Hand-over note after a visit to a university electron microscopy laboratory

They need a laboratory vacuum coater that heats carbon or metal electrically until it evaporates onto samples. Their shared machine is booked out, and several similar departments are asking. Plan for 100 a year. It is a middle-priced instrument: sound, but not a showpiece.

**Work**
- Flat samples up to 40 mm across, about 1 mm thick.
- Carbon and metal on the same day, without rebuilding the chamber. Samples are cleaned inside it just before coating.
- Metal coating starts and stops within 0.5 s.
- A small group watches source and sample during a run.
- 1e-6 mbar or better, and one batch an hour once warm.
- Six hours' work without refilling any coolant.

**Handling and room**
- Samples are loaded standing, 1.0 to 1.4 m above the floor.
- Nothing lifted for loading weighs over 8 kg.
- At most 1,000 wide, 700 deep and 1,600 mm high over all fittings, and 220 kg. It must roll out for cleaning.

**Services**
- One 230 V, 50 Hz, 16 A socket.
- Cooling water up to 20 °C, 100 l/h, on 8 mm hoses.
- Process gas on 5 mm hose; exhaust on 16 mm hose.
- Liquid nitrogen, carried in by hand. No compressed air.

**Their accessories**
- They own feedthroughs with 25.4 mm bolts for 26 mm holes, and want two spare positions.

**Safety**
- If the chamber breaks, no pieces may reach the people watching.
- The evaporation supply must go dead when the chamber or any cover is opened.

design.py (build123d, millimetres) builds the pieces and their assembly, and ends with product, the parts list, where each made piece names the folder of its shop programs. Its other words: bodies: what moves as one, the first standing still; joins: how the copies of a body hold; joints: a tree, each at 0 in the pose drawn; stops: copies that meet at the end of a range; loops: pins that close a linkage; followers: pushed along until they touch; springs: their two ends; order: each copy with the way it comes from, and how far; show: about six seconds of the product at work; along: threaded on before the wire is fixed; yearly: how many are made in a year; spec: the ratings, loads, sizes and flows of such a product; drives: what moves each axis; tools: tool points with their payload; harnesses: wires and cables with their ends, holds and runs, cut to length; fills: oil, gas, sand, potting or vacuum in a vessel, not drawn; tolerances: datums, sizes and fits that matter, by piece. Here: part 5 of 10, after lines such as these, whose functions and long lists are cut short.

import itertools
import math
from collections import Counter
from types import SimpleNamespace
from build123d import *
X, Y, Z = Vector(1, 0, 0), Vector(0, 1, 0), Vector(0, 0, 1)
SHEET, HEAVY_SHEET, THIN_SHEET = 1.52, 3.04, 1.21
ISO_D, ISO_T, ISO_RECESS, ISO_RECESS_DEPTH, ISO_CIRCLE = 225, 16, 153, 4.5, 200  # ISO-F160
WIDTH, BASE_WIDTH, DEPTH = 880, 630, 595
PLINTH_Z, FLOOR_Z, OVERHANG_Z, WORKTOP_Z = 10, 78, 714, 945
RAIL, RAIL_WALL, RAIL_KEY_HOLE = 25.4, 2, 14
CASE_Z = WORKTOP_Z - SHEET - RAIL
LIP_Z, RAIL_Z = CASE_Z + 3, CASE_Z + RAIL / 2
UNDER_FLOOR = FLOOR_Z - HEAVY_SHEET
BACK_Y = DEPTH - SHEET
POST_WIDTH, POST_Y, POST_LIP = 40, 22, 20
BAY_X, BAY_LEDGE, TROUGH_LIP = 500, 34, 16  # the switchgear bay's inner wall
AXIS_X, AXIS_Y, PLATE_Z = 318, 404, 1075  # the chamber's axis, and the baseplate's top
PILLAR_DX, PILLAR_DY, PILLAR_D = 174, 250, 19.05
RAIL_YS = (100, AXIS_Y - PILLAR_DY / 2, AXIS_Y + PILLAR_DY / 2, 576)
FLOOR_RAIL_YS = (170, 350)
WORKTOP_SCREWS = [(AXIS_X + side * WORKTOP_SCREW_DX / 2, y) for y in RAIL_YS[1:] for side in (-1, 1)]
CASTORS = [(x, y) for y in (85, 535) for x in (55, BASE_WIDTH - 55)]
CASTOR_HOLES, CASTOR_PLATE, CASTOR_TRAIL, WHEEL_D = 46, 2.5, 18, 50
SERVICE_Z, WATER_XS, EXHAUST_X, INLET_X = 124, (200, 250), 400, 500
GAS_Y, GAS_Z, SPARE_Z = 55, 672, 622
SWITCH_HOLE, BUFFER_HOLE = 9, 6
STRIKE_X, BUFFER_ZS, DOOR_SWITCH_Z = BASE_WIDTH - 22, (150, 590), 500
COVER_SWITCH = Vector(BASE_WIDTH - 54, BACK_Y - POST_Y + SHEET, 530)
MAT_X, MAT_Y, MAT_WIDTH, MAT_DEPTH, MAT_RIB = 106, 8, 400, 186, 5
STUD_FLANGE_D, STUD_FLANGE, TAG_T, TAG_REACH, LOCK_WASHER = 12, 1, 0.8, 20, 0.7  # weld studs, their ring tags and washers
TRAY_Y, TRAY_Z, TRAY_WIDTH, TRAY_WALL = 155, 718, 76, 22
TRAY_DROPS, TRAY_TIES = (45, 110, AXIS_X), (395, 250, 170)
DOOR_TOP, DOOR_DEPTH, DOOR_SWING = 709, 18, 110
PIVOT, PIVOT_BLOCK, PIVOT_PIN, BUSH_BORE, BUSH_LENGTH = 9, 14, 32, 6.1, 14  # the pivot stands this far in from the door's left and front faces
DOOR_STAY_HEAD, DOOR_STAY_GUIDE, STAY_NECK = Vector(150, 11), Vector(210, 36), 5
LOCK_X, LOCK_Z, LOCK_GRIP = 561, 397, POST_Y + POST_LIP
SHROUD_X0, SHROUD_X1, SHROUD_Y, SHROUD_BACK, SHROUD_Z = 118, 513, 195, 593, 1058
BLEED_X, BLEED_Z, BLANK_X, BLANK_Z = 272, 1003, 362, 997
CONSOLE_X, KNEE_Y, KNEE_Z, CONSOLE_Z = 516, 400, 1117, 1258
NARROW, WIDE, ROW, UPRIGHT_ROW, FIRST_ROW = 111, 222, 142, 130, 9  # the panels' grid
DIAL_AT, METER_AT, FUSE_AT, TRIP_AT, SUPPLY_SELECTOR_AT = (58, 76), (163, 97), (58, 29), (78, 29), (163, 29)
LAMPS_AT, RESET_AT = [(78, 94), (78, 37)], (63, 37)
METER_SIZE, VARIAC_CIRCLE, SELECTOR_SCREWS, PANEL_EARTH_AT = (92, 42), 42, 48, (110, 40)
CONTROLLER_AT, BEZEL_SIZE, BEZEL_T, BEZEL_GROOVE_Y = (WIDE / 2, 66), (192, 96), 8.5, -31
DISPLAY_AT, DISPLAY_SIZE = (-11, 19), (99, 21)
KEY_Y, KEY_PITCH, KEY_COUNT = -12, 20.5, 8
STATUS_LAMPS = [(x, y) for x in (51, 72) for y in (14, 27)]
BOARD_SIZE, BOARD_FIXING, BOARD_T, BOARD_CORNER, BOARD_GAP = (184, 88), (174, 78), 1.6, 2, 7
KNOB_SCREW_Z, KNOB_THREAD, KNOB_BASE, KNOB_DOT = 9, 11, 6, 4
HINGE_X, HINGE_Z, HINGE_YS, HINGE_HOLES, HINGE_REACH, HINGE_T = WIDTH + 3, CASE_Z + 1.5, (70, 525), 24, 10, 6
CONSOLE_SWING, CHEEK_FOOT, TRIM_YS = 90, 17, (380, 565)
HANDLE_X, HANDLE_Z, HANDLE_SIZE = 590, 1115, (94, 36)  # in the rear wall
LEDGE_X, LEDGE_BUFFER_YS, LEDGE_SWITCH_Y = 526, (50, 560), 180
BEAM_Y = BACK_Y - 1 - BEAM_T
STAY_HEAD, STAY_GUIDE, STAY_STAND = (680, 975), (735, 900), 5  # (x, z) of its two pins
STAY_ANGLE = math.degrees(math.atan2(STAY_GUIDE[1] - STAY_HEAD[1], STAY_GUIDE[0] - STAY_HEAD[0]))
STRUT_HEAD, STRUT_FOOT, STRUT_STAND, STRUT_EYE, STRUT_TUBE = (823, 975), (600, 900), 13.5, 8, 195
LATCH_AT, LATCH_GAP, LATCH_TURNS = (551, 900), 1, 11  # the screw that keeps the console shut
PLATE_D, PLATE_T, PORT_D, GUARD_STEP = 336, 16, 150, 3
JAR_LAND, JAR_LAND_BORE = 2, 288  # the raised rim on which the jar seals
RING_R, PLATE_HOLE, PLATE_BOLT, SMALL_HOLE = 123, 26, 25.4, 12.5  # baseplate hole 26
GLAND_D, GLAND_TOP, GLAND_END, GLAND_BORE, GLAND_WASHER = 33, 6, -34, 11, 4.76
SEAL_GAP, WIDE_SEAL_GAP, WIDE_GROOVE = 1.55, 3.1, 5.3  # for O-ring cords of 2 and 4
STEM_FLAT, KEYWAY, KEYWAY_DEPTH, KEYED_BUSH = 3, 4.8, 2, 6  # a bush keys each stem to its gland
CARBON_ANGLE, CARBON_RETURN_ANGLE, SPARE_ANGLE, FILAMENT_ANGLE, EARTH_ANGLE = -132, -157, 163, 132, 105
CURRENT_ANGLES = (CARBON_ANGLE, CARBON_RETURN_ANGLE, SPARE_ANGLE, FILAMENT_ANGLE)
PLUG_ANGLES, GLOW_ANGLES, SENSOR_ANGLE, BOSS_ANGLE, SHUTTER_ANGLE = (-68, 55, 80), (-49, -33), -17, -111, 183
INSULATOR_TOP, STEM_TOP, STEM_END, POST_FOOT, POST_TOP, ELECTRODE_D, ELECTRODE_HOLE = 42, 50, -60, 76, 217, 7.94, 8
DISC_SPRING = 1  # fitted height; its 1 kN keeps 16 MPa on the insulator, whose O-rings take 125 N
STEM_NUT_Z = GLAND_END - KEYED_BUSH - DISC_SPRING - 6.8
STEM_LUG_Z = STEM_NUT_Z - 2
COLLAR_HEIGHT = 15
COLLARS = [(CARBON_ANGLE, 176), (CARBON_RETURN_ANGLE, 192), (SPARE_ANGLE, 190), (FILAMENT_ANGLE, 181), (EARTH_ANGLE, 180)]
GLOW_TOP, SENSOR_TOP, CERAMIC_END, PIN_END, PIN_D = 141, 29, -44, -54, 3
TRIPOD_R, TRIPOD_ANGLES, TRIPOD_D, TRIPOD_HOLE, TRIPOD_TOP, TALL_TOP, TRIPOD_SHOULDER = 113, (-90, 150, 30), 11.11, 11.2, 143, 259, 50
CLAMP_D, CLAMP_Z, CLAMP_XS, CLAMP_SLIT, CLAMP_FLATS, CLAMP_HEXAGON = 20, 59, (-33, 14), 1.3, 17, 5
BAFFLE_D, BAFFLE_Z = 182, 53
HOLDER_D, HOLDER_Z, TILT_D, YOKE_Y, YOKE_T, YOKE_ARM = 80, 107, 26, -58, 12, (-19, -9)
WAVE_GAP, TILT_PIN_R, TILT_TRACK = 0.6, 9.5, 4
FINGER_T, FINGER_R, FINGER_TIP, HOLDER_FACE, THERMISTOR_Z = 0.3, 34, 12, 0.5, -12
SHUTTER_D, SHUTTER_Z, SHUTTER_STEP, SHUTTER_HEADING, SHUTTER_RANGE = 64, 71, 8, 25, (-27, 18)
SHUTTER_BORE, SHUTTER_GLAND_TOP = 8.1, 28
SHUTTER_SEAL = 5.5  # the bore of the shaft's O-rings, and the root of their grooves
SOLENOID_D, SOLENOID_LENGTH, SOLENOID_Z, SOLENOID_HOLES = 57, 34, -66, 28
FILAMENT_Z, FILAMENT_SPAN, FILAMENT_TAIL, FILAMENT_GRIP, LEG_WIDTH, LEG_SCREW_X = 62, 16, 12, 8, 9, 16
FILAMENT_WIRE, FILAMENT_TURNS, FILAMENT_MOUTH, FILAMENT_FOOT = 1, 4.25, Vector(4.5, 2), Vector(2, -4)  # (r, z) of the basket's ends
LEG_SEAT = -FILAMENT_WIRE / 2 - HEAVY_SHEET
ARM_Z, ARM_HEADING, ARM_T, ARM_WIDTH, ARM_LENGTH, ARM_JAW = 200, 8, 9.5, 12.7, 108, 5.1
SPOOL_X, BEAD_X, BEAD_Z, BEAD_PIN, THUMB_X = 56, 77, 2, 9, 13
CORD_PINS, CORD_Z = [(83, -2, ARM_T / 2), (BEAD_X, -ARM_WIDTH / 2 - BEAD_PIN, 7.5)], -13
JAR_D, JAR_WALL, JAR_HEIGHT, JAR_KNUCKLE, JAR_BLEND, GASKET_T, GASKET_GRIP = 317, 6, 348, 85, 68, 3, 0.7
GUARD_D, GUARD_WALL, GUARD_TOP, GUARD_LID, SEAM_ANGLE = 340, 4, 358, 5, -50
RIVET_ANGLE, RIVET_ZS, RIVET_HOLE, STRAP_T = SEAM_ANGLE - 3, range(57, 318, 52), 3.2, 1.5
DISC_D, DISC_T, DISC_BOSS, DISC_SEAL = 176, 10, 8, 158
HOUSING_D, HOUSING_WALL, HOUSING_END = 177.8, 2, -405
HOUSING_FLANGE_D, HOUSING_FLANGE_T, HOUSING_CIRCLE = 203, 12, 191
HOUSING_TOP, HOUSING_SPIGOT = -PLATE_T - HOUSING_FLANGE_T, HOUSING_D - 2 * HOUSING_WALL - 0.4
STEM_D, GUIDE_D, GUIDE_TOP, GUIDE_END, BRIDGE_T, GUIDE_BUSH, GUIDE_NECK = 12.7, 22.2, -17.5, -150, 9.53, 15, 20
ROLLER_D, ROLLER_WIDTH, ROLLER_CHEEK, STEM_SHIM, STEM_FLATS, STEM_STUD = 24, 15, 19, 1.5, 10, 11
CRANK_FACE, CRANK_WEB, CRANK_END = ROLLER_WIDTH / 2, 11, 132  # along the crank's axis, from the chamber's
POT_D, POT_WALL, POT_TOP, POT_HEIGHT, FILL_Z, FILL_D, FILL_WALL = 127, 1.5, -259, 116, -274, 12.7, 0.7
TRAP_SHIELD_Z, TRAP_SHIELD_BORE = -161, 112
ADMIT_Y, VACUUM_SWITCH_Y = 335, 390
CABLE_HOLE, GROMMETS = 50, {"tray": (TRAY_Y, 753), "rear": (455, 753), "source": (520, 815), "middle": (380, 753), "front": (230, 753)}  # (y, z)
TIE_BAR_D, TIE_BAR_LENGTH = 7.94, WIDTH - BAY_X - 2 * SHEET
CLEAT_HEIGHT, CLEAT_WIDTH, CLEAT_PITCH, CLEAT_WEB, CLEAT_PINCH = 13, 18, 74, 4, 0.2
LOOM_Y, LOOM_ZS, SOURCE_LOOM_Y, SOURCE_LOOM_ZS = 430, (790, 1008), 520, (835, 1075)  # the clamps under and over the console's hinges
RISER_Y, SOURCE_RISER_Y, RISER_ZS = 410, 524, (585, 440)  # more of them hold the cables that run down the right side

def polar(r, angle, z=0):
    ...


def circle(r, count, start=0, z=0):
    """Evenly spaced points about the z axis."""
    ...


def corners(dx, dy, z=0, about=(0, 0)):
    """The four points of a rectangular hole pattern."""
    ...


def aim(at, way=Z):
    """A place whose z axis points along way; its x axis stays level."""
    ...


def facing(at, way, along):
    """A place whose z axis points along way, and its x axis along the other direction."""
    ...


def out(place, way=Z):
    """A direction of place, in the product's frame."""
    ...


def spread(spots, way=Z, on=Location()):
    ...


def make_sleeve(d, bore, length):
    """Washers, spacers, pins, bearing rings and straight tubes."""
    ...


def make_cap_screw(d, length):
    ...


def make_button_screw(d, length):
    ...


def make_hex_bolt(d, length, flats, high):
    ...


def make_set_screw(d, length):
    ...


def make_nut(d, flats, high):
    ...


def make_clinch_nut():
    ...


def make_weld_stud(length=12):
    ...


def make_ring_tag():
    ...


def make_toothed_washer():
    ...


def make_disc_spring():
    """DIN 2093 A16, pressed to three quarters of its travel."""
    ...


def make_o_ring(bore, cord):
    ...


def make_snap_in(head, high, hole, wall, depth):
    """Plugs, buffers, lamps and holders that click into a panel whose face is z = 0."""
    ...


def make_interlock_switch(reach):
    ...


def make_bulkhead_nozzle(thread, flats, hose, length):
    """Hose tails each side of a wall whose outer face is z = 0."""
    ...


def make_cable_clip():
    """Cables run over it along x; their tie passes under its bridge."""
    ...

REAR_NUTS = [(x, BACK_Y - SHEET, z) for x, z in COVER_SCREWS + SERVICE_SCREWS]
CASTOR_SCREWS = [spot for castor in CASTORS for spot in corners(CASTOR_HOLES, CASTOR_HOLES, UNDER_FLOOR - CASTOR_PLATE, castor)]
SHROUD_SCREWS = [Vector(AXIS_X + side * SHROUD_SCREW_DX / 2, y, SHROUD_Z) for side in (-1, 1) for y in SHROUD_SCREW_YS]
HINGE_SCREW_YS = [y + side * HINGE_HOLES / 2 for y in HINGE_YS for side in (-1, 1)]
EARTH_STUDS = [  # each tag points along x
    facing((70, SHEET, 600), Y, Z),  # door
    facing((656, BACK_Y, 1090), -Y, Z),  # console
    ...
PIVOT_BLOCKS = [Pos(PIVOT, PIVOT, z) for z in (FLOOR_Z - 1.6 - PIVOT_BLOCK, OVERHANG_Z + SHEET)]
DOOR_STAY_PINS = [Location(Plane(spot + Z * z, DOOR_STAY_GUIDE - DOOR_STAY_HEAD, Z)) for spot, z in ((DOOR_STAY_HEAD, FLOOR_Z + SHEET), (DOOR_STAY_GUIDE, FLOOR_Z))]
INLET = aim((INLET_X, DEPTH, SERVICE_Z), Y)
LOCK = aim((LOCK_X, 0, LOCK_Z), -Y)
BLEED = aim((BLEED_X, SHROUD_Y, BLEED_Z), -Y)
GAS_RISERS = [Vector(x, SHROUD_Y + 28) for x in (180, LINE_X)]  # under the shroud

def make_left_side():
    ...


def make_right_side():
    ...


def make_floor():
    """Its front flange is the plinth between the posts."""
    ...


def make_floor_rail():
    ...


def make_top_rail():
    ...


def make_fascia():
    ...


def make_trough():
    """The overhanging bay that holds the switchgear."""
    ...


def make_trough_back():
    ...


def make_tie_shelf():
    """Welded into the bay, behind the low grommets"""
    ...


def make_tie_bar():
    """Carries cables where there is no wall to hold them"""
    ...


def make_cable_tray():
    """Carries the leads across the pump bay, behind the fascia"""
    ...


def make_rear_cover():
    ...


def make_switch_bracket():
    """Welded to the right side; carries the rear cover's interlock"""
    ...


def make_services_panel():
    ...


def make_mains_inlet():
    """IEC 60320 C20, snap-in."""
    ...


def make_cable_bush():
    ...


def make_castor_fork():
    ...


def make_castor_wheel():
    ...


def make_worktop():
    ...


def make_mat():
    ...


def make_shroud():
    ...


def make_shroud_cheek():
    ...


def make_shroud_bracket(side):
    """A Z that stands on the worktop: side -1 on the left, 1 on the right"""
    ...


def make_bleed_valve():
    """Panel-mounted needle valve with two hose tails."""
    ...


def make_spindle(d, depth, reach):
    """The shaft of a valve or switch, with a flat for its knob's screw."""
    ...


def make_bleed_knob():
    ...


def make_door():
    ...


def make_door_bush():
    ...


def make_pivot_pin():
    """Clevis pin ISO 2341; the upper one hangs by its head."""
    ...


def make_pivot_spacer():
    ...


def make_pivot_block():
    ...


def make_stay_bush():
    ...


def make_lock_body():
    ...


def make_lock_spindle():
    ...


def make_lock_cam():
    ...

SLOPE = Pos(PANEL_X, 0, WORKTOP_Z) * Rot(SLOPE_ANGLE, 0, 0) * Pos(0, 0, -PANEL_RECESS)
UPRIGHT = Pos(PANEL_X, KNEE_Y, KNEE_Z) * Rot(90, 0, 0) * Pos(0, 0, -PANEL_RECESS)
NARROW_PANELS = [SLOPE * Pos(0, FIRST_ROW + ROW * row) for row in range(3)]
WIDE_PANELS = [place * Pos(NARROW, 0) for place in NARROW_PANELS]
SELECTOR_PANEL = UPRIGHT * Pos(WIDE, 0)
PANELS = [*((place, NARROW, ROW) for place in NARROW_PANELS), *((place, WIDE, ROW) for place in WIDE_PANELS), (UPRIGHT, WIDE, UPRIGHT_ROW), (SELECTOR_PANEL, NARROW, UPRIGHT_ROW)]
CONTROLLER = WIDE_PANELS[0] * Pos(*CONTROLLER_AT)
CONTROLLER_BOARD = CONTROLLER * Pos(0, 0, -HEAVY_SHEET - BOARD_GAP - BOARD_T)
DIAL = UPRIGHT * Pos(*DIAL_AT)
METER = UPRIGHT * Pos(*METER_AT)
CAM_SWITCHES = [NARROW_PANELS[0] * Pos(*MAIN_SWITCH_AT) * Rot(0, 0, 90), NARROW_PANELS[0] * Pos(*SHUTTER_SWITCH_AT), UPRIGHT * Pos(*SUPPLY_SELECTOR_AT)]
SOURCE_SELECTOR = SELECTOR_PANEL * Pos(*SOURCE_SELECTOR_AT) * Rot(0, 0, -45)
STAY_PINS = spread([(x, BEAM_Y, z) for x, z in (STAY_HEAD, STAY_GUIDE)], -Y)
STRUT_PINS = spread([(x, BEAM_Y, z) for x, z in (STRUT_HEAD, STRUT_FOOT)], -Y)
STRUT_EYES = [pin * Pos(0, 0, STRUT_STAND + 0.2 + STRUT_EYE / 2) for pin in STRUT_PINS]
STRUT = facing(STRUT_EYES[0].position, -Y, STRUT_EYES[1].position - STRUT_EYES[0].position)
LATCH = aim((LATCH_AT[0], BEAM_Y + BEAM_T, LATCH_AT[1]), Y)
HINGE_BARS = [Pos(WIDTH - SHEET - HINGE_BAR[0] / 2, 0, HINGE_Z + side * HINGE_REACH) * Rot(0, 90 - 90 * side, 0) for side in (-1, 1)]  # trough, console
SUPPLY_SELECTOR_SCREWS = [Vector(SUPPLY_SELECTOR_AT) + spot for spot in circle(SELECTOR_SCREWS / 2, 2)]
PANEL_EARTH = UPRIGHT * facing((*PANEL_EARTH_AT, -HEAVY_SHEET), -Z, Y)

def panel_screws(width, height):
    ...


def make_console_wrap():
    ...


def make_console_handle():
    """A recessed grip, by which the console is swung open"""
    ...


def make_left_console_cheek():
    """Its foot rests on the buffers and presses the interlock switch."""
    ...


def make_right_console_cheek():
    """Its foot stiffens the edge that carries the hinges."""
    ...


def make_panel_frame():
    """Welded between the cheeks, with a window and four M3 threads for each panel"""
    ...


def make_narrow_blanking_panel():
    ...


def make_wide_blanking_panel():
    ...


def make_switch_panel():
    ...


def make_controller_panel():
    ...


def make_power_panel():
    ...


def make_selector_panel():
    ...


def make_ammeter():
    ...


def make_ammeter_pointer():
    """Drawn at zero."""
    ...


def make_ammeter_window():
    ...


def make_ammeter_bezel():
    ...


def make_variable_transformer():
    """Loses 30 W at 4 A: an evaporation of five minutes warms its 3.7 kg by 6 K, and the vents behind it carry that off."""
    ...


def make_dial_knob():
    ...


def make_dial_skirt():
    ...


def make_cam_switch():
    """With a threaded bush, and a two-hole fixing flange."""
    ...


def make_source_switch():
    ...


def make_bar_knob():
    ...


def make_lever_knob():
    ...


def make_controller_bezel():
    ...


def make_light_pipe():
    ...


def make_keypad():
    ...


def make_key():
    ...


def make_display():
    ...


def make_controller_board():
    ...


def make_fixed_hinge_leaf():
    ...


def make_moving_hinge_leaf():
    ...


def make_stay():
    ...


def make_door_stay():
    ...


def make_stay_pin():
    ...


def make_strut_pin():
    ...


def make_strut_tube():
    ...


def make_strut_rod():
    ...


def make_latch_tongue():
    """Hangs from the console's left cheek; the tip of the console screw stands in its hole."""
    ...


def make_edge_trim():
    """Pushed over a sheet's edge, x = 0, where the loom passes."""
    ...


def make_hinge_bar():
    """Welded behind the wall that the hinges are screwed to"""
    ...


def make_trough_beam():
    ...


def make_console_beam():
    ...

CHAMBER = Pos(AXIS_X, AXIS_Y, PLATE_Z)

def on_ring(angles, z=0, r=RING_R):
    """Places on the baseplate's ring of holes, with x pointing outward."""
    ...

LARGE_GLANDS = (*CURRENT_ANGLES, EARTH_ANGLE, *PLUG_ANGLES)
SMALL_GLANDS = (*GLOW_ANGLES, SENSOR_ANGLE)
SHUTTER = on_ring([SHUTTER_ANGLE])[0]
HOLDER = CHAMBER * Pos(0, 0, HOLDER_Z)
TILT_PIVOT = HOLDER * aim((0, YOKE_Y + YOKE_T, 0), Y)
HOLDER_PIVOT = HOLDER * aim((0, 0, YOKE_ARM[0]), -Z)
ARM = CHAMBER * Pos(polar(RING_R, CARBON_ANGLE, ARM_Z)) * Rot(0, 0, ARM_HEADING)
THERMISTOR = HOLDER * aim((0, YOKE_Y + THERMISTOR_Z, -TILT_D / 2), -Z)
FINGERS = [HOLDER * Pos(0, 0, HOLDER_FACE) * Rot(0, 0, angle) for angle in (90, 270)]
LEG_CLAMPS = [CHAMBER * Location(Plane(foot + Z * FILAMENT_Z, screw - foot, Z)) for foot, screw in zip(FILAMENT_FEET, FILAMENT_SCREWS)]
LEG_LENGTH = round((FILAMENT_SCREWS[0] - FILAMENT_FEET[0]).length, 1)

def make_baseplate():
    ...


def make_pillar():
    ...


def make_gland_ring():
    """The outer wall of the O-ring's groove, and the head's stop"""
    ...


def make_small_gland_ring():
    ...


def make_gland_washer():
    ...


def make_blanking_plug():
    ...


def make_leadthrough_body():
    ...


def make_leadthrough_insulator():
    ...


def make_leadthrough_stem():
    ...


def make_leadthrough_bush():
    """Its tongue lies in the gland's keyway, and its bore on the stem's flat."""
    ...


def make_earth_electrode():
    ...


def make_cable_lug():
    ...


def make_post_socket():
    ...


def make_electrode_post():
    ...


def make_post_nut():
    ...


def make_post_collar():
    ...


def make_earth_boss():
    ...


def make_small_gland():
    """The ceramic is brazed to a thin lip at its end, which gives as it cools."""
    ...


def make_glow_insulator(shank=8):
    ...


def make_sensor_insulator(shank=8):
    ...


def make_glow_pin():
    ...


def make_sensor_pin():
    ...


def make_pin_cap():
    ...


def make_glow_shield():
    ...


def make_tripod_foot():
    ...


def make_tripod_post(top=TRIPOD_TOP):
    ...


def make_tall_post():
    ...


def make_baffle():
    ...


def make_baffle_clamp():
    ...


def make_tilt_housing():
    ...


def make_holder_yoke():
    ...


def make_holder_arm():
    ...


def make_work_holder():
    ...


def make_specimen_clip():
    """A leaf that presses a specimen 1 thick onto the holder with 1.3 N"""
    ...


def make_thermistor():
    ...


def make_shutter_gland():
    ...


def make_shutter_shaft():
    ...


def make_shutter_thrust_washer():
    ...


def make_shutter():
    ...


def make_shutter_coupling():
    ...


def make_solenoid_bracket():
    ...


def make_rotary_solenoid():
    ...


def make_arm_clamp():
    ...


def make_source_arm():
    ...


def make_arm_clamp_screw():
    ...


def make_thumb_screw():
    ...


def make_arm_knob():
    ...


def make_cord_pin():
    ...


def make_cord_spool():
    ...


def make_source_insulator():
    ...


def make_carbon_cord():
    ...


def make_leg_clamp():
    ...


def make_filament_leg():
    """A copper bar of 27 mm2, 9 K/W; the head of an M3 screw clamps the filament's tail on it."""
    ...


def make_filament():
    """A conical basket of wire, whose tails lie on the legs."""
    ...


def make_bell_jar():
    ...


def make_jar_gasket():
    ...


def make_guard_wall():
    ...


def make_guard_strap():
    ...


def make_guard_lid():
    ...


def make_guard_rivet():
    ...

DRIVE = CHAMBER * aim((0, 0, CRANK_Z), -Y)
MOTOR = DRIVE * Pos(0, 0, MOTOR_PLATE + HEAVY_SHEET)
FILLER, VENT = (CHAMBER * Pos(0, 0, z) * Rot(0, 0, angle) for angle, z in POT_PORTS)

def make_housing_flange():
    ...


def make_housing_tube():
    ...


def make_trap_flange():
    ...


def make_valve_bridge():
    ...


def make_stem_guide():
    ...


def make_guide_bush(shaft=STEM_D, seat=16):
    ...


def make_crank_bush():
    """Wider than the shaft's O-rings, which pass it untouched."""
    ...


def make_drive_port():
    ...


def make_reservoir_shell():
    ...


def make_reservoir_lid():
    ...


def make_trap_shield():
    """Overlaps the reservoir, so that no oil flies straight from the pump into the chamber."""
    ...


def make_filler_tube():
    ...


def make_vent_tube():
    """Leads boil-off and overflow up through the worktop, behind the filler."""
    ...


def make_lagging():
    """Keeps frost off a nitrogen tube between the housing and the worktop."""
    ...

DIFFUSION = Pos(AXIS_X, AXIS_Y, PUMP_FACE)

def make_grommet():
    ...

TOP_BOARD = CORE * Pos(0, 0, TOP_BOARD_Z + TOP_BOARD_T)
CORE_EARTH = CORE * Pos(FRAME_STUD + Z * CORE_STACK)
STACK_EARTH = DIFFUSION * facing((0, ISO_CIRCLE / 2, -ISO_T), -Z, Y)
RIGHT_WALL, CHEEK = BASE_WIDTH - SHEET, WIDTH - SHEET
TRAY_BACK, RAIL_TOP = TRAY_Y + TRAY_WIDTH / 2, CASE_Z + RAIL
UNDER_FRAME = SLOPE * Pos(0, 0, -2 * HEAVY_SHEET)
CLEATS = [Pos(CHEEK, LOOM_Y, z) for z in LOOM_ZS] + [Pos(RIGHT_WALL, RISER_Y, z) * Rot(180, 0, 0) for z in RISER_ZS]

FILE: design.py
SOURCE_CLEATS = [
    *(Pos(CHEEK, SOURCE_LOOM_Y, z) for z in SOURCE_LOOM_ZS[::-1]),
    facing((555, SOURCE_RISER_Y, OVERHANG_Z), -X, Z),
    *(Pos(RIGHT_WALL, SOURCE_RISER_Y, z) for z in RISER_ZS),
]
CLEAT_HOSTS = ["Trough-1", "Right console cheek-1", "Right side-1", "Right side-1", "Right console cheek-1", "Trough-1", "Trough-1", "Right side-1", "Right side-1"]
CLEAT_STUDS = [cleat * aim(spot, -X) for cleat in CLEATS + SOURCE_CLEATS for spot in circle(CLEAT_PITCH / 2, 2, -90)]
BAY_BAR, RAIL_BAR = aim((BAY_X + SHEET, 564.5, 800), X), aim((205, 200, CASE_Z - TIE_BAR_D / 2), Y)
PUMP_BAR = DIFFUSION * aim(polar(104, 45, -ISO_T), -Z)
TIE_BARS = [BAY_BAR, RAIL_BAR, PUMP_BAR]
BOND_STUDS = {  # the piece that each is welded to, and its place
    "door frame": ("Cable tray-1", facing((150, TRAY_BACK - TRAY_WIDTH, TRAY_Z + 12), -Y, -X)),
    "rear frame": ("Trough-1", facing((520, 580, OVERHANG_Z), -Z, -X)),
    "floor": ("Floor-1", facing((450, 545, FLOOR_Z), Z, -Y)),
    "worktop rail": ("Top rail-2", facing((365, RAIL_YS[1], RAIL_TOP), Z, -Y)),
    "shroud rail": ("Top rail-2", facing((330, RAIL_YS[1], RAIL_TOP), Z, -Y)),
    "cheek": ("Right console cheek-1", facing((CHEEK, 440, 1160), -X, -Z)),
    "baseplate": ("Baseplate-1", CHAMBER * facing(polar(150, SENSOR_ANGLE, -PLATE_T), -Z, Y)),
}
BOND_PLACES = [place for _, place in BOND_STUDS.values()]
EARTH_POINTS = ("door", "console", "rear cover", "services", "trough", "worktop", "shroud", "power panel", "stack", "core", *BOND_STUDS)
EARTH_TAGS = [
    *(place * Pos(0, 0, STUD_FLANGE) for place in (*EARTH_STUDS, PANEL_EARTH, STACK_EARTH)),
    CORE_EARTH * Pos(0, 0, HEAVY_SHEET),
    *(place * Pos(0, 0, STUD_FLANGE) for place in BOND_PLACES),
]


def on_wall(x, way, spots, along=Z):
    return [facing((x, y, z), way, along) for y, z in spots]

CLIP_ROWS = {  # the piece that each row of cable clips is stuck on, and their places; the cables run along x there
    "glow_wall": ("Left side-1", on_wall(SHEET, X, [(301, z) for z in (395, 540, 685, 830)])),
    "glow_rail": ("Top rail-2", [facing((x, RAIL_YS[1] + RAIL / 2, RAIL_Z), Y, X) for x in (100, 225, 350)]),
    "motor": ("Left side-1", on_wall(SHEET, X, [(170, z) for z in (640, 525, 410)])),
    "glow_riser": ("Right side-1", on_wall(RIGHT_WALL, -X, [(350, z) for z in (320, 160)])),
    "glow_floor": ("Floor-1", [facing((x, 350, FLOOR_Z), Z, X) for x in (560, 420, 280)]),
    "source": ("Right side-1", on_wall(RIGHT_WALL, -X, [(378, 320)])),
    "meter": ("Right side-1", on_wall(RIGHT_WALL, -X, [(406, 320)])),
    "mains": ("Right side-1", on_wall(RIGHT_WALL, -X, [(455, 350), (525, 240)])),
    "door_top": ("Trough-1", [facing((560, 225, OVERHANG_Z), -Z, X)]),
    "door": ("Right side-1", on_wall(RIGHT_WALL, -X, [(100, 660), (100, 560)]) + on_wall(RIGHT_WALL, -X, [(y, DOOR_SWITCH_Z) for y in (180, 340)], Y)),
    "console_switch": ("Trough-1", on_wall(BAY_X + SHEET, X, [(192.5, 805)])),
    "gas_wall": ("Trough-1", on_wall(BAY_X, -X, [(GAS_Y, z) for z in (730, 830)])),
    "gas_rail": ("Top rail-1", [facing((x, RAIL_YS[0], CASE_Z), -Z, X) for x in (400, 260)]),
    "manifold": ("Trough-1", on_wall(BAY_X, -X, [(ADMIT_Y, z) for z in (805, 875)])),
    "shutter": ("Top rail-2", [facing((x, RAIL_YS[1] - 3, CASE_Z), -Z, X) for x in (440, 260)]),
    "holder": ("Trough-1", on_wall(BAY_X, -X, [(430, 860)])),
    "returns": ("Trough-1", on_wall(BAY_X, -X, [(562, 810)])),
    "drive": ("Cable tray-1", [facing((x, TRAY_BACK, TRAY_Z + 12.5), Y, X) for x in (442, 385, 345)]),
    "main_bay": ("Trough-1", on_wall(CHEEK, -X, [(y, 757) for y in (105, 235, 350)], Y)),
    "power_bay": ("Trough-1", on_wall(CHEEK, -X, [(y, 733) for y in (250, 340)], Y)),
    "gearbox": ("Valve motor-1", [MOTOR * facing((11, 0, 36), Z, Y)]),
    "top_board": ("Terminal board-1", [TOP_BOARD * Pos(25, 10)]),
    "main_cheek": ("Right console cheek-1", on_wall(CHEEK, -X, [(330, 1040), (220, 995)], out(SLOPE, Y))),
    "main_frame": ("Panel frame-1", [UNDER_FRAME * aim((x, FIRST_ROW + ROW, 0), -Z) for x in (270, 150, 70)]),
    "link": ("Right console cheek-1", on_wall(CHEEK, -X, [(325, 1000), (215, 955)], out(SLOPE, Y))),
    "power_cheek": ("Right console cheek-1", on_wall(CHEEK, -X, [(424, 1070)])),
    "power_frame": ("Panel frame-1", [UPRIGHT * aim((WIDE, 20, -2 * HEAVY_SHEET), -Z)]),
    "switches": ("Panel frame-1", [UNDER_FRAME * aim((NARROW, 70, 0), -Z)]),
    "selector": ("Cam switch-3", [CAM_SWITCHES[2] * facing((0, -16, -32), -Y, X)]),
}
CLIP_PLACES = [place for _, places in CLIP_ROWS.values() for place in places]


def copies(piece, places):
    return [place * piece for place in places]


if __name__ == "__main__":
    assembly = Compound(children=[
        Pos() * make_left_side(),  # Left side-1
        Pos() * make_right_side(),  # Right side-1
        Pos() * make_floor(),  # Floor-1
        *copies(make_floor_rail(), [Pos(0, y, UNDER_FLOOR - RAIL) for y in FLOOR_RAIL_YS]),  # Floor rail
        Pos(0, 0, CASE_Z) * Rot(-90, 0, 0) * make_fascia(),  # Fascia-1
        Pos() * make_trough(),  # Trough-1
        aim((0, DEPTH, 0), -Y) * make_trough_back(),  # Trough back-1
        Pos() * make_cable_tray(),  # Cable tray-1
        Pos() * make_tie_shelf(),  # Tie shelf-1
        *copies(make_tie_bar(), TIE_BARS),  # Tie bar
        *copies(make_top_rail(), [Pos(0, y, CASE_Z) for y in RAIL_YS]),  # Top rail
        aim((0, DEPTH, 0), -Y) * make_rear_cover(),  # Rear cover-1
        aim((0, DEPTH, 0), -Y) * make_services_panel(),  # Services panel-1
        *copies(make_clinch_nut(), spread(REAR_NUTS, -Y)),  # Clinch nut
        *copies(make_button_screw(4, 8), spread([(x, DEPTH, z) for x, _, z in REAR_NUTS], Y)),  # Cover screw
        *copies(make_bulkhead_nozzle(12, 17, 8, 26), spread([(x, DEPTH, SERVICE_Z) for x in WATER_XS], Y)),  # Water nozzle
        *copies(make_nut(12, 18, 6), spread([(x, BACK_Y, SERVICE_Z) for x in WATER_XS], -Y)),  # Bulkhead nut
        aim((EXHAUST_X, DEPTH, SERVICE_Z), Y) * make_bulkhead_nozzle(22, 27, 16, 26),  # Exhaust nozzle-1
        aim((EXHAUST_X, BACK_Y, SERVICE_Z), -Y) * make_nut(22, 27, 5),  # Large panel nut-1
        INLET * make_mains_inlet(),  # Mains inlet-1
        aim((BASE_WIDTH, GAS_Y, GAS_Z), X) * make_bulkhead_nozzle(8, 12, 5, 32),  # Gas nozzle-1
        aim((BASE_WIDTH - SHEET, GAS_Y, GAS_Z), -X) * make_nut(8, 13, 6.8),  # Terminal nut-1
        aim((BASE_WIDTH, GAS_Y, SPARE_Z), X) * make_snap_in(13, 7, 8.5, SHEET, 6),  # Side plug-1
        *copies(make_cable_bush(), spread([(BAY_X + SHEET, y, z) for y, z in GROMMETS.values()], X) + spread([(x, TRAY_Y, TRAY_Z + SHEET) for x in TRAY_DROPS])),  # Cable bush
        *copies(make_cable_clip(), CLIP_PLACES),  # Cable clip
        *copies(make_castor_fork(), spread(CASTORS)),  # Castor fork
        *copies(make_castor_wheel(), spread([(x + CASTOR_TRAIL, y, WHEEL_D / 2) for x, y in CASTORS], Y)),  # Castor wheel
        *copies(make_button_screw(6, 8), spread(CASTOR_SCREWS, -Z)),  # Floor screw
        Pos(0, DEPTH, WORKTOP_Z) * Rot(180, 0, 0) * make_worktop(),  # Worktop-1
        *copies(make_button_screw(4, 8), [Pos(x, y, WORKTOP_Z + (SHEET if y > AXIS_Y else 0)) for x, y in WORKTOP_SCREWS]),  # Cover screw
        Pos(MAT_X, MAT_Y, WORKTOP_Z) * make_mat(),  # Mat-1
        Pos() * make_shroud(),  # Shroud-1
        *copies(make_shroud_cheek(), [Pos(x, 0, 0) for x in (SHROUD_X0, SHROUD_X1 - SHEET)]),  # Shroud cheek
        Pos(AXIS_X, 0, 0) * make_shroud_bracket(-1),  # Left shroud bracket-1
        Pos(AXIS_X, 0, 0) * make_shroud_bracket(1),  # Right shroud bracket-1
        *copies(make_clinch_nut(), spread([spot - Z * 2 * SHEET for spot in SHROUD_SCREWS], -Z)),  # Clinch nut
        *copies(make_cap_screw(4, 8), spread(SHROUD_SCREWS)),  # Cap screw
        aim((BLANK_X, SHROUD_Y, BLANK_Z), -Y) * make_snap_in(19, 2.5, 15, SHEET, 7),  # Shroud plug-1
        *copies(make_grommet(), spread([spot + Z * WORKTOP_Z for spot in GAS_RISERS])),  # Grommet
        BLEED * make_bleed_valve(),  # Bleed valve-1
        BLEED * make_spindle(6, 20, 11.5),  # Bleed spindle-1
        BLEED * make_nut(10, 13, 2.5),  # Small panel nut-1
        BLEED * make_bleed_knob(),  # Bleed knob-1
        BLEED * aim((0, -10.5, KNOB_SCREW_Z), -Y) * make_set_screw(4, 8),  # Set screw-1
        Pos(0, 0, DOOR_TOP) * Rot(-90, 0, 0) * make_door(),  # Door-1
        *copies(make_door_bush(), [Pos(PIVOT, PIVOT, z) for z in (FLOOR_Z + SHEET, DOOR_TOP - SHEET - BUSH_LENGTH)]),  # Door bush
        *copies(make_weld_stud(), EARTH_STUDS),  # Earth stud
        PANEL_EARTH * make_weld_stud(),  # Panel earth stud-1
        STACK_EARTH * make_weld_stud(),  # Earth stud-8
        *copies(make_weld_stud(), BOND_PLACES),  # Earth stud
        CORE_EARTH * make_sleeve(6, 0, 12),  # Core earth stud-1
        *copies(make_ring_tag(), EARTH_TAGS),  # Earth tag
        *copies(make_toothed_washer(), [place * Pos(0, 0, TAG_T) for place in EARTH_TAGS]),  # Earth washer
        *copies(make_nut(6, 10, 5.2), [place * Pos(0, 0, TAG_T + LOCK_WASHER) for place in EARTH_TAGS]),  # Plain nut
        *copies(make_pivot_block(), PIVOT_BLOCKS),  # Pivot block
        PIVOT_BLOCKS[0] * aim((11, 0, PIVOT_BLOCK / 2), X) * make_set_screw(4, 8),  # Set screw-2
        *copies(make_pivot_pin(), [PIVOT_BLOCKS[0] * Rot(180, 0, 0), PIVOT_BLOCKS[1] * Pos(0, 0, PIVOT_BLOCK)]),  # Pivot pin
        Pos(PIVOT, PIVOT, FLOOR_Z - 1.6) * make_sleeve(12, 6.4, 1.6),  # Plain washer-1
        Pos(PIVOT, PIVOT, DOOR_TOP) * make_pivot_spacer(),  # Pivot spacer-1
        DOOR_STAY_PINS[0] * Pos(0, 0, -SHEET) * make_sleeve(5, 0, 15),  # Door stay stud-1
        DOOR_STAY_PINS[0] * Pos(0, 0, 0.1) * make_door_stay(),  # Door stay-1
        DOOR_STAY_PINS[0] * Pos(0, 0, STAY_NECK - 0.1 - STEM_SHIM) * make_sleeve(14, 8.1, STEM_SHIM),  # Shim washer-1
        *copies(make_stay_bush(), DOOR_STAY_PINS),  # Stay bush
        DOOR_STAY_PINS[0] * Pos(0, 0, STAY_NECK + 2) * make_nut(5, 8, 4.7),  # Door stay nut-1
        DOOR_STAY_PINS[1] * Pos(0, 0, STAY_NECK + 2) * make_cap_screw(5, 12),  # Bracket screw-1
        *copies(make_snap_in(14, POST_Y - SHEET, BUFFER_HOLE, SHEET, 6), spread([(STRIKE_X, POST_Y, z) for z in BUFFER_ZS], -Y)),  # Door buffer
        aim((STRIKE_X, POST_Y, DOOR_SWITCH_Z), -Y) * make_interlock_switch(POST_Y - SHEET),  # Door switch-1
        aim(COVER_SWITCH, Y) * make_interlock_switch(POST_Y - SHEET),  # Door switch-2
        Pos() * make_switch_bracket(),  # Switch bracket-1
        LOCK * make_lock_body(),  # Lock body-1
        LOCK * make_lock_spindle(),  # Lock spindle-1
        LOCK * aim((0, 0, -SHEET), -Z) * make_nut(22, 27, 5),  # Large panel nut-2
        LOCK * Pos(0, 0, -LOCK_GRIP - HEAVY_SHEET) * make_lock_cam(),  # Lock cam-1
        LOCK * aim((0, 0, -LOCK_GRIP - HEAVY_SHEET - 1.2), -Z) * make_cap_screw(5, 12),  # Bracket screw-2
        LOCK * aim((0, 0, -LOCK_GRIP - HEAVY_SHEET), -Z) * make_sleeve(15, 5.3, 1.2),  # Wide washer-1
        Pos() * make_console_wrap(),  # Console wrap-1
        aim((HANDLE_X, DEPTH, HANDLE_Z), Y) * make_console_handle(),  # Console handle-1
        Pos(CONSOLE_X, 0, 0) * make_left_console_cheek(),  # Left console cheek-1
        Pos(WIDTH - SHEET, 0, 0) * make_right_console_cheek(),  # Right console cheek-1
        Pos() * make_panel_frame(),  # Panel frame-1
        NARROW_PANELS[0] * make_switch_panel(),  # Switch panel-1
        *copies(make_narrow_blanking_panel(), NARROW_PANELS[1:]),  # Narrow blanking panel
        WIDE_PANELS[0] * make_controller_panel(),  # Controller panel-1
        *copies(make_wide_blanking_panel(), WIDE_PANELS[1:]),  # Wide blanking panel
        UPRIGHT * make_power_panel(),  # Power panel-1
        SELECTOR_PANEL * make_selector_panel(),  # Selector panel-1
        *copies(make_button_screw(3, 8), [place * Pos(spot) for place, *size in PANELS for spot in panel_screws(*size)]),  # Panel screw
        METER * make_ammeter(),  # Ammeter-1
        METER * make_ammeter_bezel(),  # Ammeter bezel-1
        METER * make_ammeter_pointer(),  # Ammeter pointer-1
        METER * make_ammeter_window(),  # Ammeter window-1
        UPRIGHT * Pos(*FUSE_AT) * make_snap_in(13, 6, 11, HEAVY_SHEET, 28),  # Fuse holder-1
        UPRIGHT * Pos(*TRIP_AT) * make_snap_in(7.5, 4, 6, HEAVY_SHEET, 26),  # Trip button-1
        NARROW_PANELS[0] * Pos(*RESET_AT) * make_snap_in(8, 4, 6, HEAVY_SHEET, 20),  # Reset button-1
        *copies(make_snap_in(5.5, 2, 4, HEAVY_SHEET, 16), spread(LAMPS_AT, on=NARROW_PANELS[0])),  # Panel lamp
        DIAL * make_variable_transformer(),  # Variable transformer-1
        DIAL * make_spindle(6, 60, 17),  # Variable transformer spindle-1
        *copies(make_button_screw(4, 10), spread(circle(VARIAC_CIRCLE / 2, 3, 90), on=DIAL)),  # Button screw
        DIAL * make_dial_knob(),  # Dial knob-1
        DIAL * Pos(0, 0, 4.5) * make_dial_skirt(),  # Dial skirt-1
        *copies(make_cam_switch(), [place * Rot(0, 0, turn) for place, turn in zip(CAM_SWITCHES, (0, 45, 0))]),  # Cam switch
        *copies(make_button_screw(3, 8), spread(SUPPLY_SELECTOR_SCREWS, on=UPRIGHT)),  # Panel screw
        *copies(make_spindle(6, 20, 15), CAM_SWITCHES),  # Cam switch spindle
        *copies(make_nut(10, 13, 2.5), CAM_SWITCHES),  # Small panel nut
        *copies(make_bar_knob(), CAM_SWITCHES),  # Bar knob
        SOURCE_SELECTOR * make_source_switch(),  # Source switch-1
        SOURCE_SELECTOR * make_spindle(8, 40, 17),  # Source switch spindle-1
        SOURCE_SELECTOR * make_nut(16, 19, 3),  # Panel nut-1
        SOURCE_SELECTOR * make_lever_knob(),  # Lever knob-1
        *copies(make_set_screw(4, 8), [place * aim((0, -7.5 - shaft / 2, KNOB_SCREW_Z), -Y) for place, shaft in zip([*CAM_SWITCHES, DIAL, SOURCE_SELECTOR], (6, 6, 6, 6, 8))]),  # Set screw
        CONTROLLER * make_controller_bezel(),  # Controller bezel-1
        CONTROLLER * Pos(0, KEY_Y, BEZEL_T) * make_keypad(),  # Keypad-1
        *copies(make_key(), [CONTROLLER * Pos((k - (KEY_COUNT - 1) / 2) * KEY_PITCH, KEY_Y, BEZEL_T + 0.4) for k in range(KEY_COUNT)]),  # Key
        CONTROLLER * Pos(*DISPLAY_AT, -HEAVY_SHEET - BOARD_GAP) * make_display(),  # Display-1
        *copies(make_light_pipe(), spread([(x, y, BEZEL_T) for x, y in STATUS_LAMPS], on=CONTROLLER)),  # Light pipe
        CONTROLLER_BOARD * make_controller_board(),  # Controller board-1
        *copies(make_sleeve(6, 3.2, BOARD_GAP), spread(corners(*BOARD_FIXING, -HEAVY_SHEET), -Z, CONTROLLER)),  # Board spacer
        *copies(make_button_screw(3, 16), spread(corners(*BOARD_FIXING, -HEAVY_SHEET - BOARD_GAP - BOARD_T), -Z, CONTROLLER)),  # Long panel screw
        *copies(make_fixed_hinge_leaf(), [Pos(HINGE_X, y, HINGE_Z) for y in HINGE_YS]),  # Fixed hinge leaf
        *copies(make_moving_hinge_leaf(), [Pos(HINGE_X, y, HINGE_Z) for y in HINGE_YS]),  # Moving hinge leaf
        *copies(make_hinge_bar(), HINGE_BARS),  # Hinge bar
        aim((0, BEAM_Y, 0), -Y) * make_trough_beam(),  # Trough beam-1
        aim((0, BEAM_Y, 0), -Y) * make_console_beam(),  # Console beam-1
        *copies(make_button_screw(4, 12), spread([(WIDTH + HINGE_T, y, HINGE_Z + side * HINGE_REACH) for side in (-1, 1) for y in HINGE_SCREW_YS], X)),  # Hinge screw
        *copies(make_sleeve(10, 0, 3), [Pos(LEDGE_X, y, CASE_Z) for y in LEDGE_BUFFER_YS]),  # Console buffer
        Pos(LEDGE_X, LEDGE_SWITCH_Y, CASE_Z) * make_interlock_switch(LIP_Z - CASE_Z),  # Console switch-1
        STAY_PINS[0] * Pos(0, 0, STAY_STAND + 0.2) * Rot(0, 0, STAY_ANGLE) * make_stay(),  # Stay-1
        *copies(make_stay_pin(), STAY_PINS),  # Stay pin
        *copies(make_sleeve(15, 5.3, 1.2), [pin * Pos(0, 0, STAY_STAND + 3.4) for pin in STAY_PINS]),  # Wide washer
        *copies(make_button_screw(5, 8), [pin * Pos(0, 0, STAY_STAND + 4.6) for pin in STAY_PINS]),  # Retaining screw
        *copies(make_strut_pin(), STRUT_PINS),  # Strut pin
        STRUT * make_strut_tube(),  # Gas strut tube-1
        STRUT * make_strut_rod(),  # Gas strut rod-1
        *copies(make_sleeve(15, 5.3, 1.2), [eye * Pos(0, 0, STRUT_EYE / 2 + 0.2) for eye in STRUT_EYES]),  # Wide washer
        *copies(make_button_screw(5, 8), [eye * Pos(0, 0, STRUT_EYE / 2 + 1.4) for eye in STRUT_EYES]),  # Retaining screw
        aim((0, BEAM_Y - LATCH_GAP, 0), -Y) * make_latch_tongue(),  # Latch tongue-1
        LATCH * make_cap_screw(6, 10),  # Console screw-1
        *copies(make_edge_trim(), [Pos(WIDTH - TROUGH_LIP, 0, CASE_Z - SHEET / 2), Pos(WIDTH - CHEEK_FOOT, 0, LIP_Z + SHEET / 2)]),  # Edge trim
        CHAMBER * make_baseplate(),  # Baseplate-1
        *copies(make_pillar(), spread(corners(PILLAR_DX, PILLAR_DY, CASE_Z + RAIL, (AXIS_X, AXIS_Y)))),  # Pillar
        *copies(make_cap_screw(8, 16), spread(corners(PILLAR_DX, PILLAR_DY, CASE_Z + RAIL - RAIL_WALL, (AXIS_X, AXIS_Y)), -Z)),  # Base screw
        *copies(make_blanking_plug(), on_ring(PLUG_ANGLES)),  # Blanking plug
        *copies(make_leadthrough_body(), on_ring(CURRENT_ANGLES)),  # Leadthrough body
        on_ring([EARTH_ANGLE])[0] * make_earth_electrode(),  # Earth electrode-1
        SHUTTER * make_shutter_gland(),  # Shutter gland-1

        *copies(make_o_ring(26, 2), on_ring((*LARGE_GLANDS, SHUTTER_ANGLE), SEAL_GAP / 2)),  # Gland O-ring
        *copies(make_gland_ring(), on_ring((*LARGE_GLANDS, SHUTTER_ANGLE))),  # Gland ring
        *copies(make_gland_washer(), on_ring(LARGE_GLANDS, -PLATE_T - GLAND_WASHER)),  # Gland washer
        *copies(make_nut(16, 24, 8), on_ring(LARGE_GLANDS, -PLATE_T - GLAND_WASHER - 8) + on_ring([SHUTTER_ANGLE], -PLATE_T - HEAVY_SHEET - 8)),  # Gland nut
        *copies(make_leadthrough_insulator(), on_ring(CURRENT_ANGLES)),  # Leadthrough insulator
        *copies(make_o_ring(11, 2), on_ring(CURRENT_ANGLES, GLAND_TOP - SEAL_GAP / 2)),  # Insulator O-ring
        *copies(make_o_ring(8, 2), on_ring(CURRENT_ANGLES, INSULATOR_TOP - SEAL_GAP / 2)),  # Stem O-ring
        *copies(make_leadthrough_stem(), on_ring(CURRENT_ANGLES)),  # Leadthrough stem
        *copies(make_leadthrough_bush(), on_ring(CURRENT_ANGLES, GLAND_END)),  # Leadthrough bush
        *copies(make_disc_spring(), on_ring(CURRENT_ANGLES, GLAND_END - KEYED_BUSH - DISC_SPRING)),  # Stem spring washer
        *copies(make_nut(8, 13, 6.8), on_ring(CURRENT_ANGLES, STEM_NUT_Z)),  # Terminal nut
        *copies(make_cable_lug(), on_ring(CURRENT_ANGLES, STEM_LUG_Z) + on_ring([EARTH_ANGLE], GLAND_END - 2)),  # Cable lug
        *copies(make_nut(8, 13, 6.8), on_ring(CURRENT_ANGLES, STEM_LUG_Z - 6.8) + on_ring([EARTH_ANGLE], GLAND_END - 8.8)),  # Terminal nut
        *copies(make_post_socket(), on_ring((*CURRENT_ANGLES, EARTH_ANGLE))),  # Post socket
        *copies(make_electrode_post(), on_ring((*CURRENT_ANGLES, EARTH_ANGLE))),  # Electrode post
        *copies(make_post_collar(), [on_ring([angle], z)[0] for angle, z in COLLARS]),  # Post collar
        *copies(make_set_screw(4, 5), [on_ring([angle], z)[0] * aim((ELECTRODE_D / 2 + 5, 0, COLLAR_HEIGHT / 2), X) for angle, z in COLLARS]),  # Short set screw
        on_ring([BOSS_ANGLE], r=RING_R + 6)[0] * Rot(0, 0, 40) * make_earth_boss(),  # Earth boss-1
        *copies(make_small_gland(), on_ring(SMALL_GLANDS)),  # Small gland
        *copies(make_o_ring(13, 2), on_ring(SMALL_GLANDS, SEAL_GAP / 2)),  # Small gland O-ring
        *copies(make_small_gland_ring(), on_ring(SMALL_GLANDS)),  # Small gland ring
        *copies(make_nut(12, 18, 6), on_ring(SMALL_GLANDS, -PLATE_T - 6)),  # Bulkhead nut
        *copies(make_glow_insulator(), on_ring(GLOW_ANGLES)),  # Glow insulator
        *copies(make_glow_pin(), on_ring(GLOW_ANGLES, PIN_END)),  # Glow pin
        *copies(make_glow_shield(), on_ring(GLOW_ANGLES, GLAND_TOP)),  # Glow shield
        on_ring([SENSOR_ANGLE])[0] * make_sensor_insulator(),  # Sensor insulator-1
        on_ring([SENSOR_ANGLE], PIN_END)[0] * make_sensor_pin(),  # Sensor pin-1
        *copies(make_pin_cap(), on_ring(GLOW_ANGLES, GLOW_TOP) + on_ring([SENSOR_ANGLE], SENSOR_TOP)),  # Pin cap
        *copies(make_tripod_foot(), on_ring(TRIPOD_ANGLES, r=TRIPOD_R)),  # Tripod foot
        *copies(make_tripod_post(), on_ring(TRIPOD_ANGLES[:2], r=TRIPOD_R)),  # Tripod post
        on_ring(TRIPOD_ANGLES, r=TRIPOD_R)[2] * make_tall_post(),  # Tall post-1
        *copies(make_baffle_clamp(), on_ring(TRIPOD_ANGLES, r=TRIPOD_R)),  # Baffle clamp
        *copies(make_set_screw(4, 8), [place * aim((TRIPOD_D / 2 + 8, 0, CLAMP_Z), X) for place in on_ring(TRIPOD_ANGLES, r=TRIPOD_R)]),  # Set screw
        CHAMBER * Pos(0, 0, BAFFLE_Z) * make_baffle(),  # Baffle-1
        HOLDER * aim((0, YOKE_Y, 0), Y) * make_tilt_housing(),  # Tilt housing-1
        HOLDER * aim((0, -TRIPOD_R - TRIPOD_D / 2 - 6, 0), -Y) * make_set_screw(6, 6),  # Tilt housing screw-1
        HOLDER * aim((0, YOKE_Y - 7, TILT_PIN_R), Y) * make_sleeve(3, 0, 10),  # Tilt stop pin-1
        HOLDER * make_holder_yoke(),  # Holder yoke-1
        HOLDER * make_holder_arm(),  # Holder arm-1
        HOLDER * make_work_holder(),  # Work holder-1
        *copies(make_specimen_clip(), FINGERS),  # Specimen clip
        *copies(make_button_screw(3, 5), [place * Pos(FINGER_R, 0, FINGER_T) for place in FINGERS]),  # Clamping screw
        THERMISTOR * make_thermistor(),  # Holder thermistor-1
        *copies(make_sleeve(15, 8.4, 0.5), [place * Pos(0, 0, 0.05) for place in (TILT_PIVOT, HOLDER_PIVOT)]),  # Wave washer
        *copies(make_sleeve(15, 5.3, 1.2), [place * Pos(0, 0, WAVE_GAP) for place in (TILT_PIVOT, HOLDER_PIVOT)]),  # Wide washer
        *copies(make_button_screw(5, 8), [place * Pos(0, 0, WAVE_GAP + 1.2) for place in (TILT_PIVOT, HOLDER_PIVOT)]),  # Retaining screw
        SHUTTER * make_shutter_shaft(),  # Shutter shaft-1
        *copies(make_o_ring(SHUTTER_SEAL, 1.5), [SHUTTER * Pos(0, 0, z) for z in (-10, -20)]),  # Shutter O-ring
        SHUTTER * Pos(0, 0, SHUTTER_GLAND_TOP) * make_shutter_thrust_washer(),  # Shutter thrust washer-1
        SHUTTER * Pos(0, 0, SHUTTER_Z) * Rot(0, 0, SHUTTER_HEADING - SHUTTER_ANGLE) * make_shutter(),  # Shutter-1
        SHUTTER * Pos(0, 0, SHUTTER_Z + THIN_SHEET) * make_cap_screw(4, 8),  # Cap screw-5
        SHUTTER * Pos(0, 0, GLAND_END - 0.2) * make_shutter_coupling(),  # Shutter coupling-1
        *copies(make_set_screw(4, 5), spread([(8.5, 0, GLAND_END - 7.2), (7.5, 0, GLAND_END - 20.2)], X, SHUTTER)),  # Short set screw
        SHUTTER * make_solenoid_bracket(),  # Solenoid bracket-1
        SHUTTER * Pos(0, 0, SOLENOID_Z) * make_rotary_solenoid(),  # Shutter solenoid-1
        SHUTTER * Pos(0, 0, SOLENOID_Z) * Rot(0, 0, 90) * make_spindle(6, 22, 17),  # Shutter solenoid shaft-1
        *copies(make_hex_bolt(3, 8, 5.5, 2), spread(circle(SOLENOID_HOLES / 2, 2, 90, SOLENOID_Z + HEAVY_SHEET), on=SHUTTER)),  # Solenoid screw
        ARM * make_arm_clamp(),  # Arm clamp-1
        ARM * aim((0, -ELECTRODE_D / 2 - 8, 0), -Y) * make_arm_clamp_screw(),  # Arm clamp screw-1
        ARM * Pos(0, 0, 9) * make_post_nut(),  # Post nut-1
        ARM * Pos(THUMB_X, 0, 9) * make_thumb_screw(),  # Thumb screw-1
        ARM * make_source_arm(),  # Source arm-1
        ARM * aim((ARM_LENGTH, 0, 0), X) * make_arm_knob(),  # Arm knob-1
        ARM * Pos(SPOOL_X, 0, ARM_T / 2) * make_cord_spool(),  # Cord spool-1
        ARM * Pos(SPOOL_X, 0, ARM_T / 2 + 14) * make_button_screw(3, 30),  # Spool screw-1
        ARM * aim((BEAD_X, -ARM_WIDTH / 2, BEAD_Z), -Y) * make_source_insulator(),  # Source insulator-1
        ARM * aim((BEAD_X, ARM_WIDTH / 2, BEAD_Z), Y) * make_button_screw(3, 16),  # Long panel screw-5
        *copies(make_cord_pin(), spread(CORD_PINS, on=ARM)),  # Cord pin
        ARM * Pos(0, 0, CORD_Z) * make_carbon_cord(),  # Carbon cord-1
        *copies(make_leg_clamp(), LEG_CLAMPS),  # Leg clamp
        *copies(make_set_screw(4, 5), [place * aim((-10.5, 0, 0), -X) for place in LEG_CLAMPS]),  # Short set screw
        *copies(make_cap_screw(4, 8), [place * Pos(LEG_SCREW_X, 0, LEG_SEAT + HEAVY_SHEET) for place in LEG_CLAMPS]),  # Cap screw
        *copies(make_filament_leg(), [place * Pos(0, 0, LEG_SEAT) for place in LEG_CLAMPS]),  # Filament leg
        *copies(make_button_screw(3, 5), [place * Pos(LEG_LENGTH, 0, FILAMENT_WIRE / 2) for place in LEG_CLAMPS]),  # Clamping screw
        CHAMBER * Pos(0, 0, FILAMENT_Z) * make_filament(),  # Filament-1
        CHAMBER * Pos(0, 0, JAR_LAND + GASKET_T) * make_bell_jar(),  # Bell jar-1
        CHAMBER * Pos(0, 0, JAR_LAND) * make_jar_gasket(),  # Jar gasket-1
        CHAMBER * make_guard_wall(),  # Guard wall-1
        CHAMBER * make_guard_strap(),  # Guard strap-1
        CHAMBER * Pos(0, 0, GUARD_TOP) * make_guard_lid(),  # Guard lid-1
        *copies(make_guard_rivet(), spread([polar(GUARD_D / 2 + STRAP_T, RIVET_ANGLE, z) for z in RIVET_ZS], polar(1, RIVET_ANGLE), CHAMBER)),  # Guard rivet
        CHAMBER * Pos(0, 0, -PLATE_T) * make_housing_flange(),  # Housing flange-1
        CHAMBER * make_housing_tube(),  # Housing tube-1
        CHAMBER * aim((0, 0, HOUSING_END), -Z) * make_trap_flange(),  # Trap flange-1
        CHAMBER * Pos(0, 0, -PLATE_T - WIDE_SEAL_GAP / 2) * make_o_ring(DISC_SEAL, 4),  # Valve O-ring-1
        *copies(make_cap_screw(6, 20), spread(circle(HOUSING_CIRCLE / 2, 8, 22.5, HOUSING_TOP), -Z, CHAMBER)),  # Housing screw
        CHAMBER * Pos(0, 0, GUIDE_TOP) * make_valve_bridge(),  # Valve bridge-1
        CHAMBER * make_stem_guide(),  # Stem guide-1
        *copies(make_guide_bush(), [CHAMBER * Pos(0, 0, z) for z in (GUIDE_END, GUIDE_TOP - GUIDE_BUSH)]),  # Guide bush
        DRIVE * Pos(0, 0, CRANK_FACE + CRANK_WEB + 0.3) * make_crank_bush(),  # Crank bush-1
        DRIVE * make_drive_port(),  # Drive port-1
        CHAMBER * make_reservoir_shell(),  # Reservoir shell-1
        *copies(make_reservoir_lid(), [CHAMBER * Pos(0, 0, z) for z in (POT_TOP - POT_HEIGHT - HEAVY_SHEET, POT_TOP)]),  # Reservoir lid
        CHAMBER * Pos(0, 0, TRAP_SHIELD_Z) * make_trap_shield(),  # Trap shield-1
        FILLER * make_filler_tube(),  # Filler tube-1
        FILLER * make_lagging(),  # Lagging-1
        VENT * make_vent_tube(),  # Vent tube-1
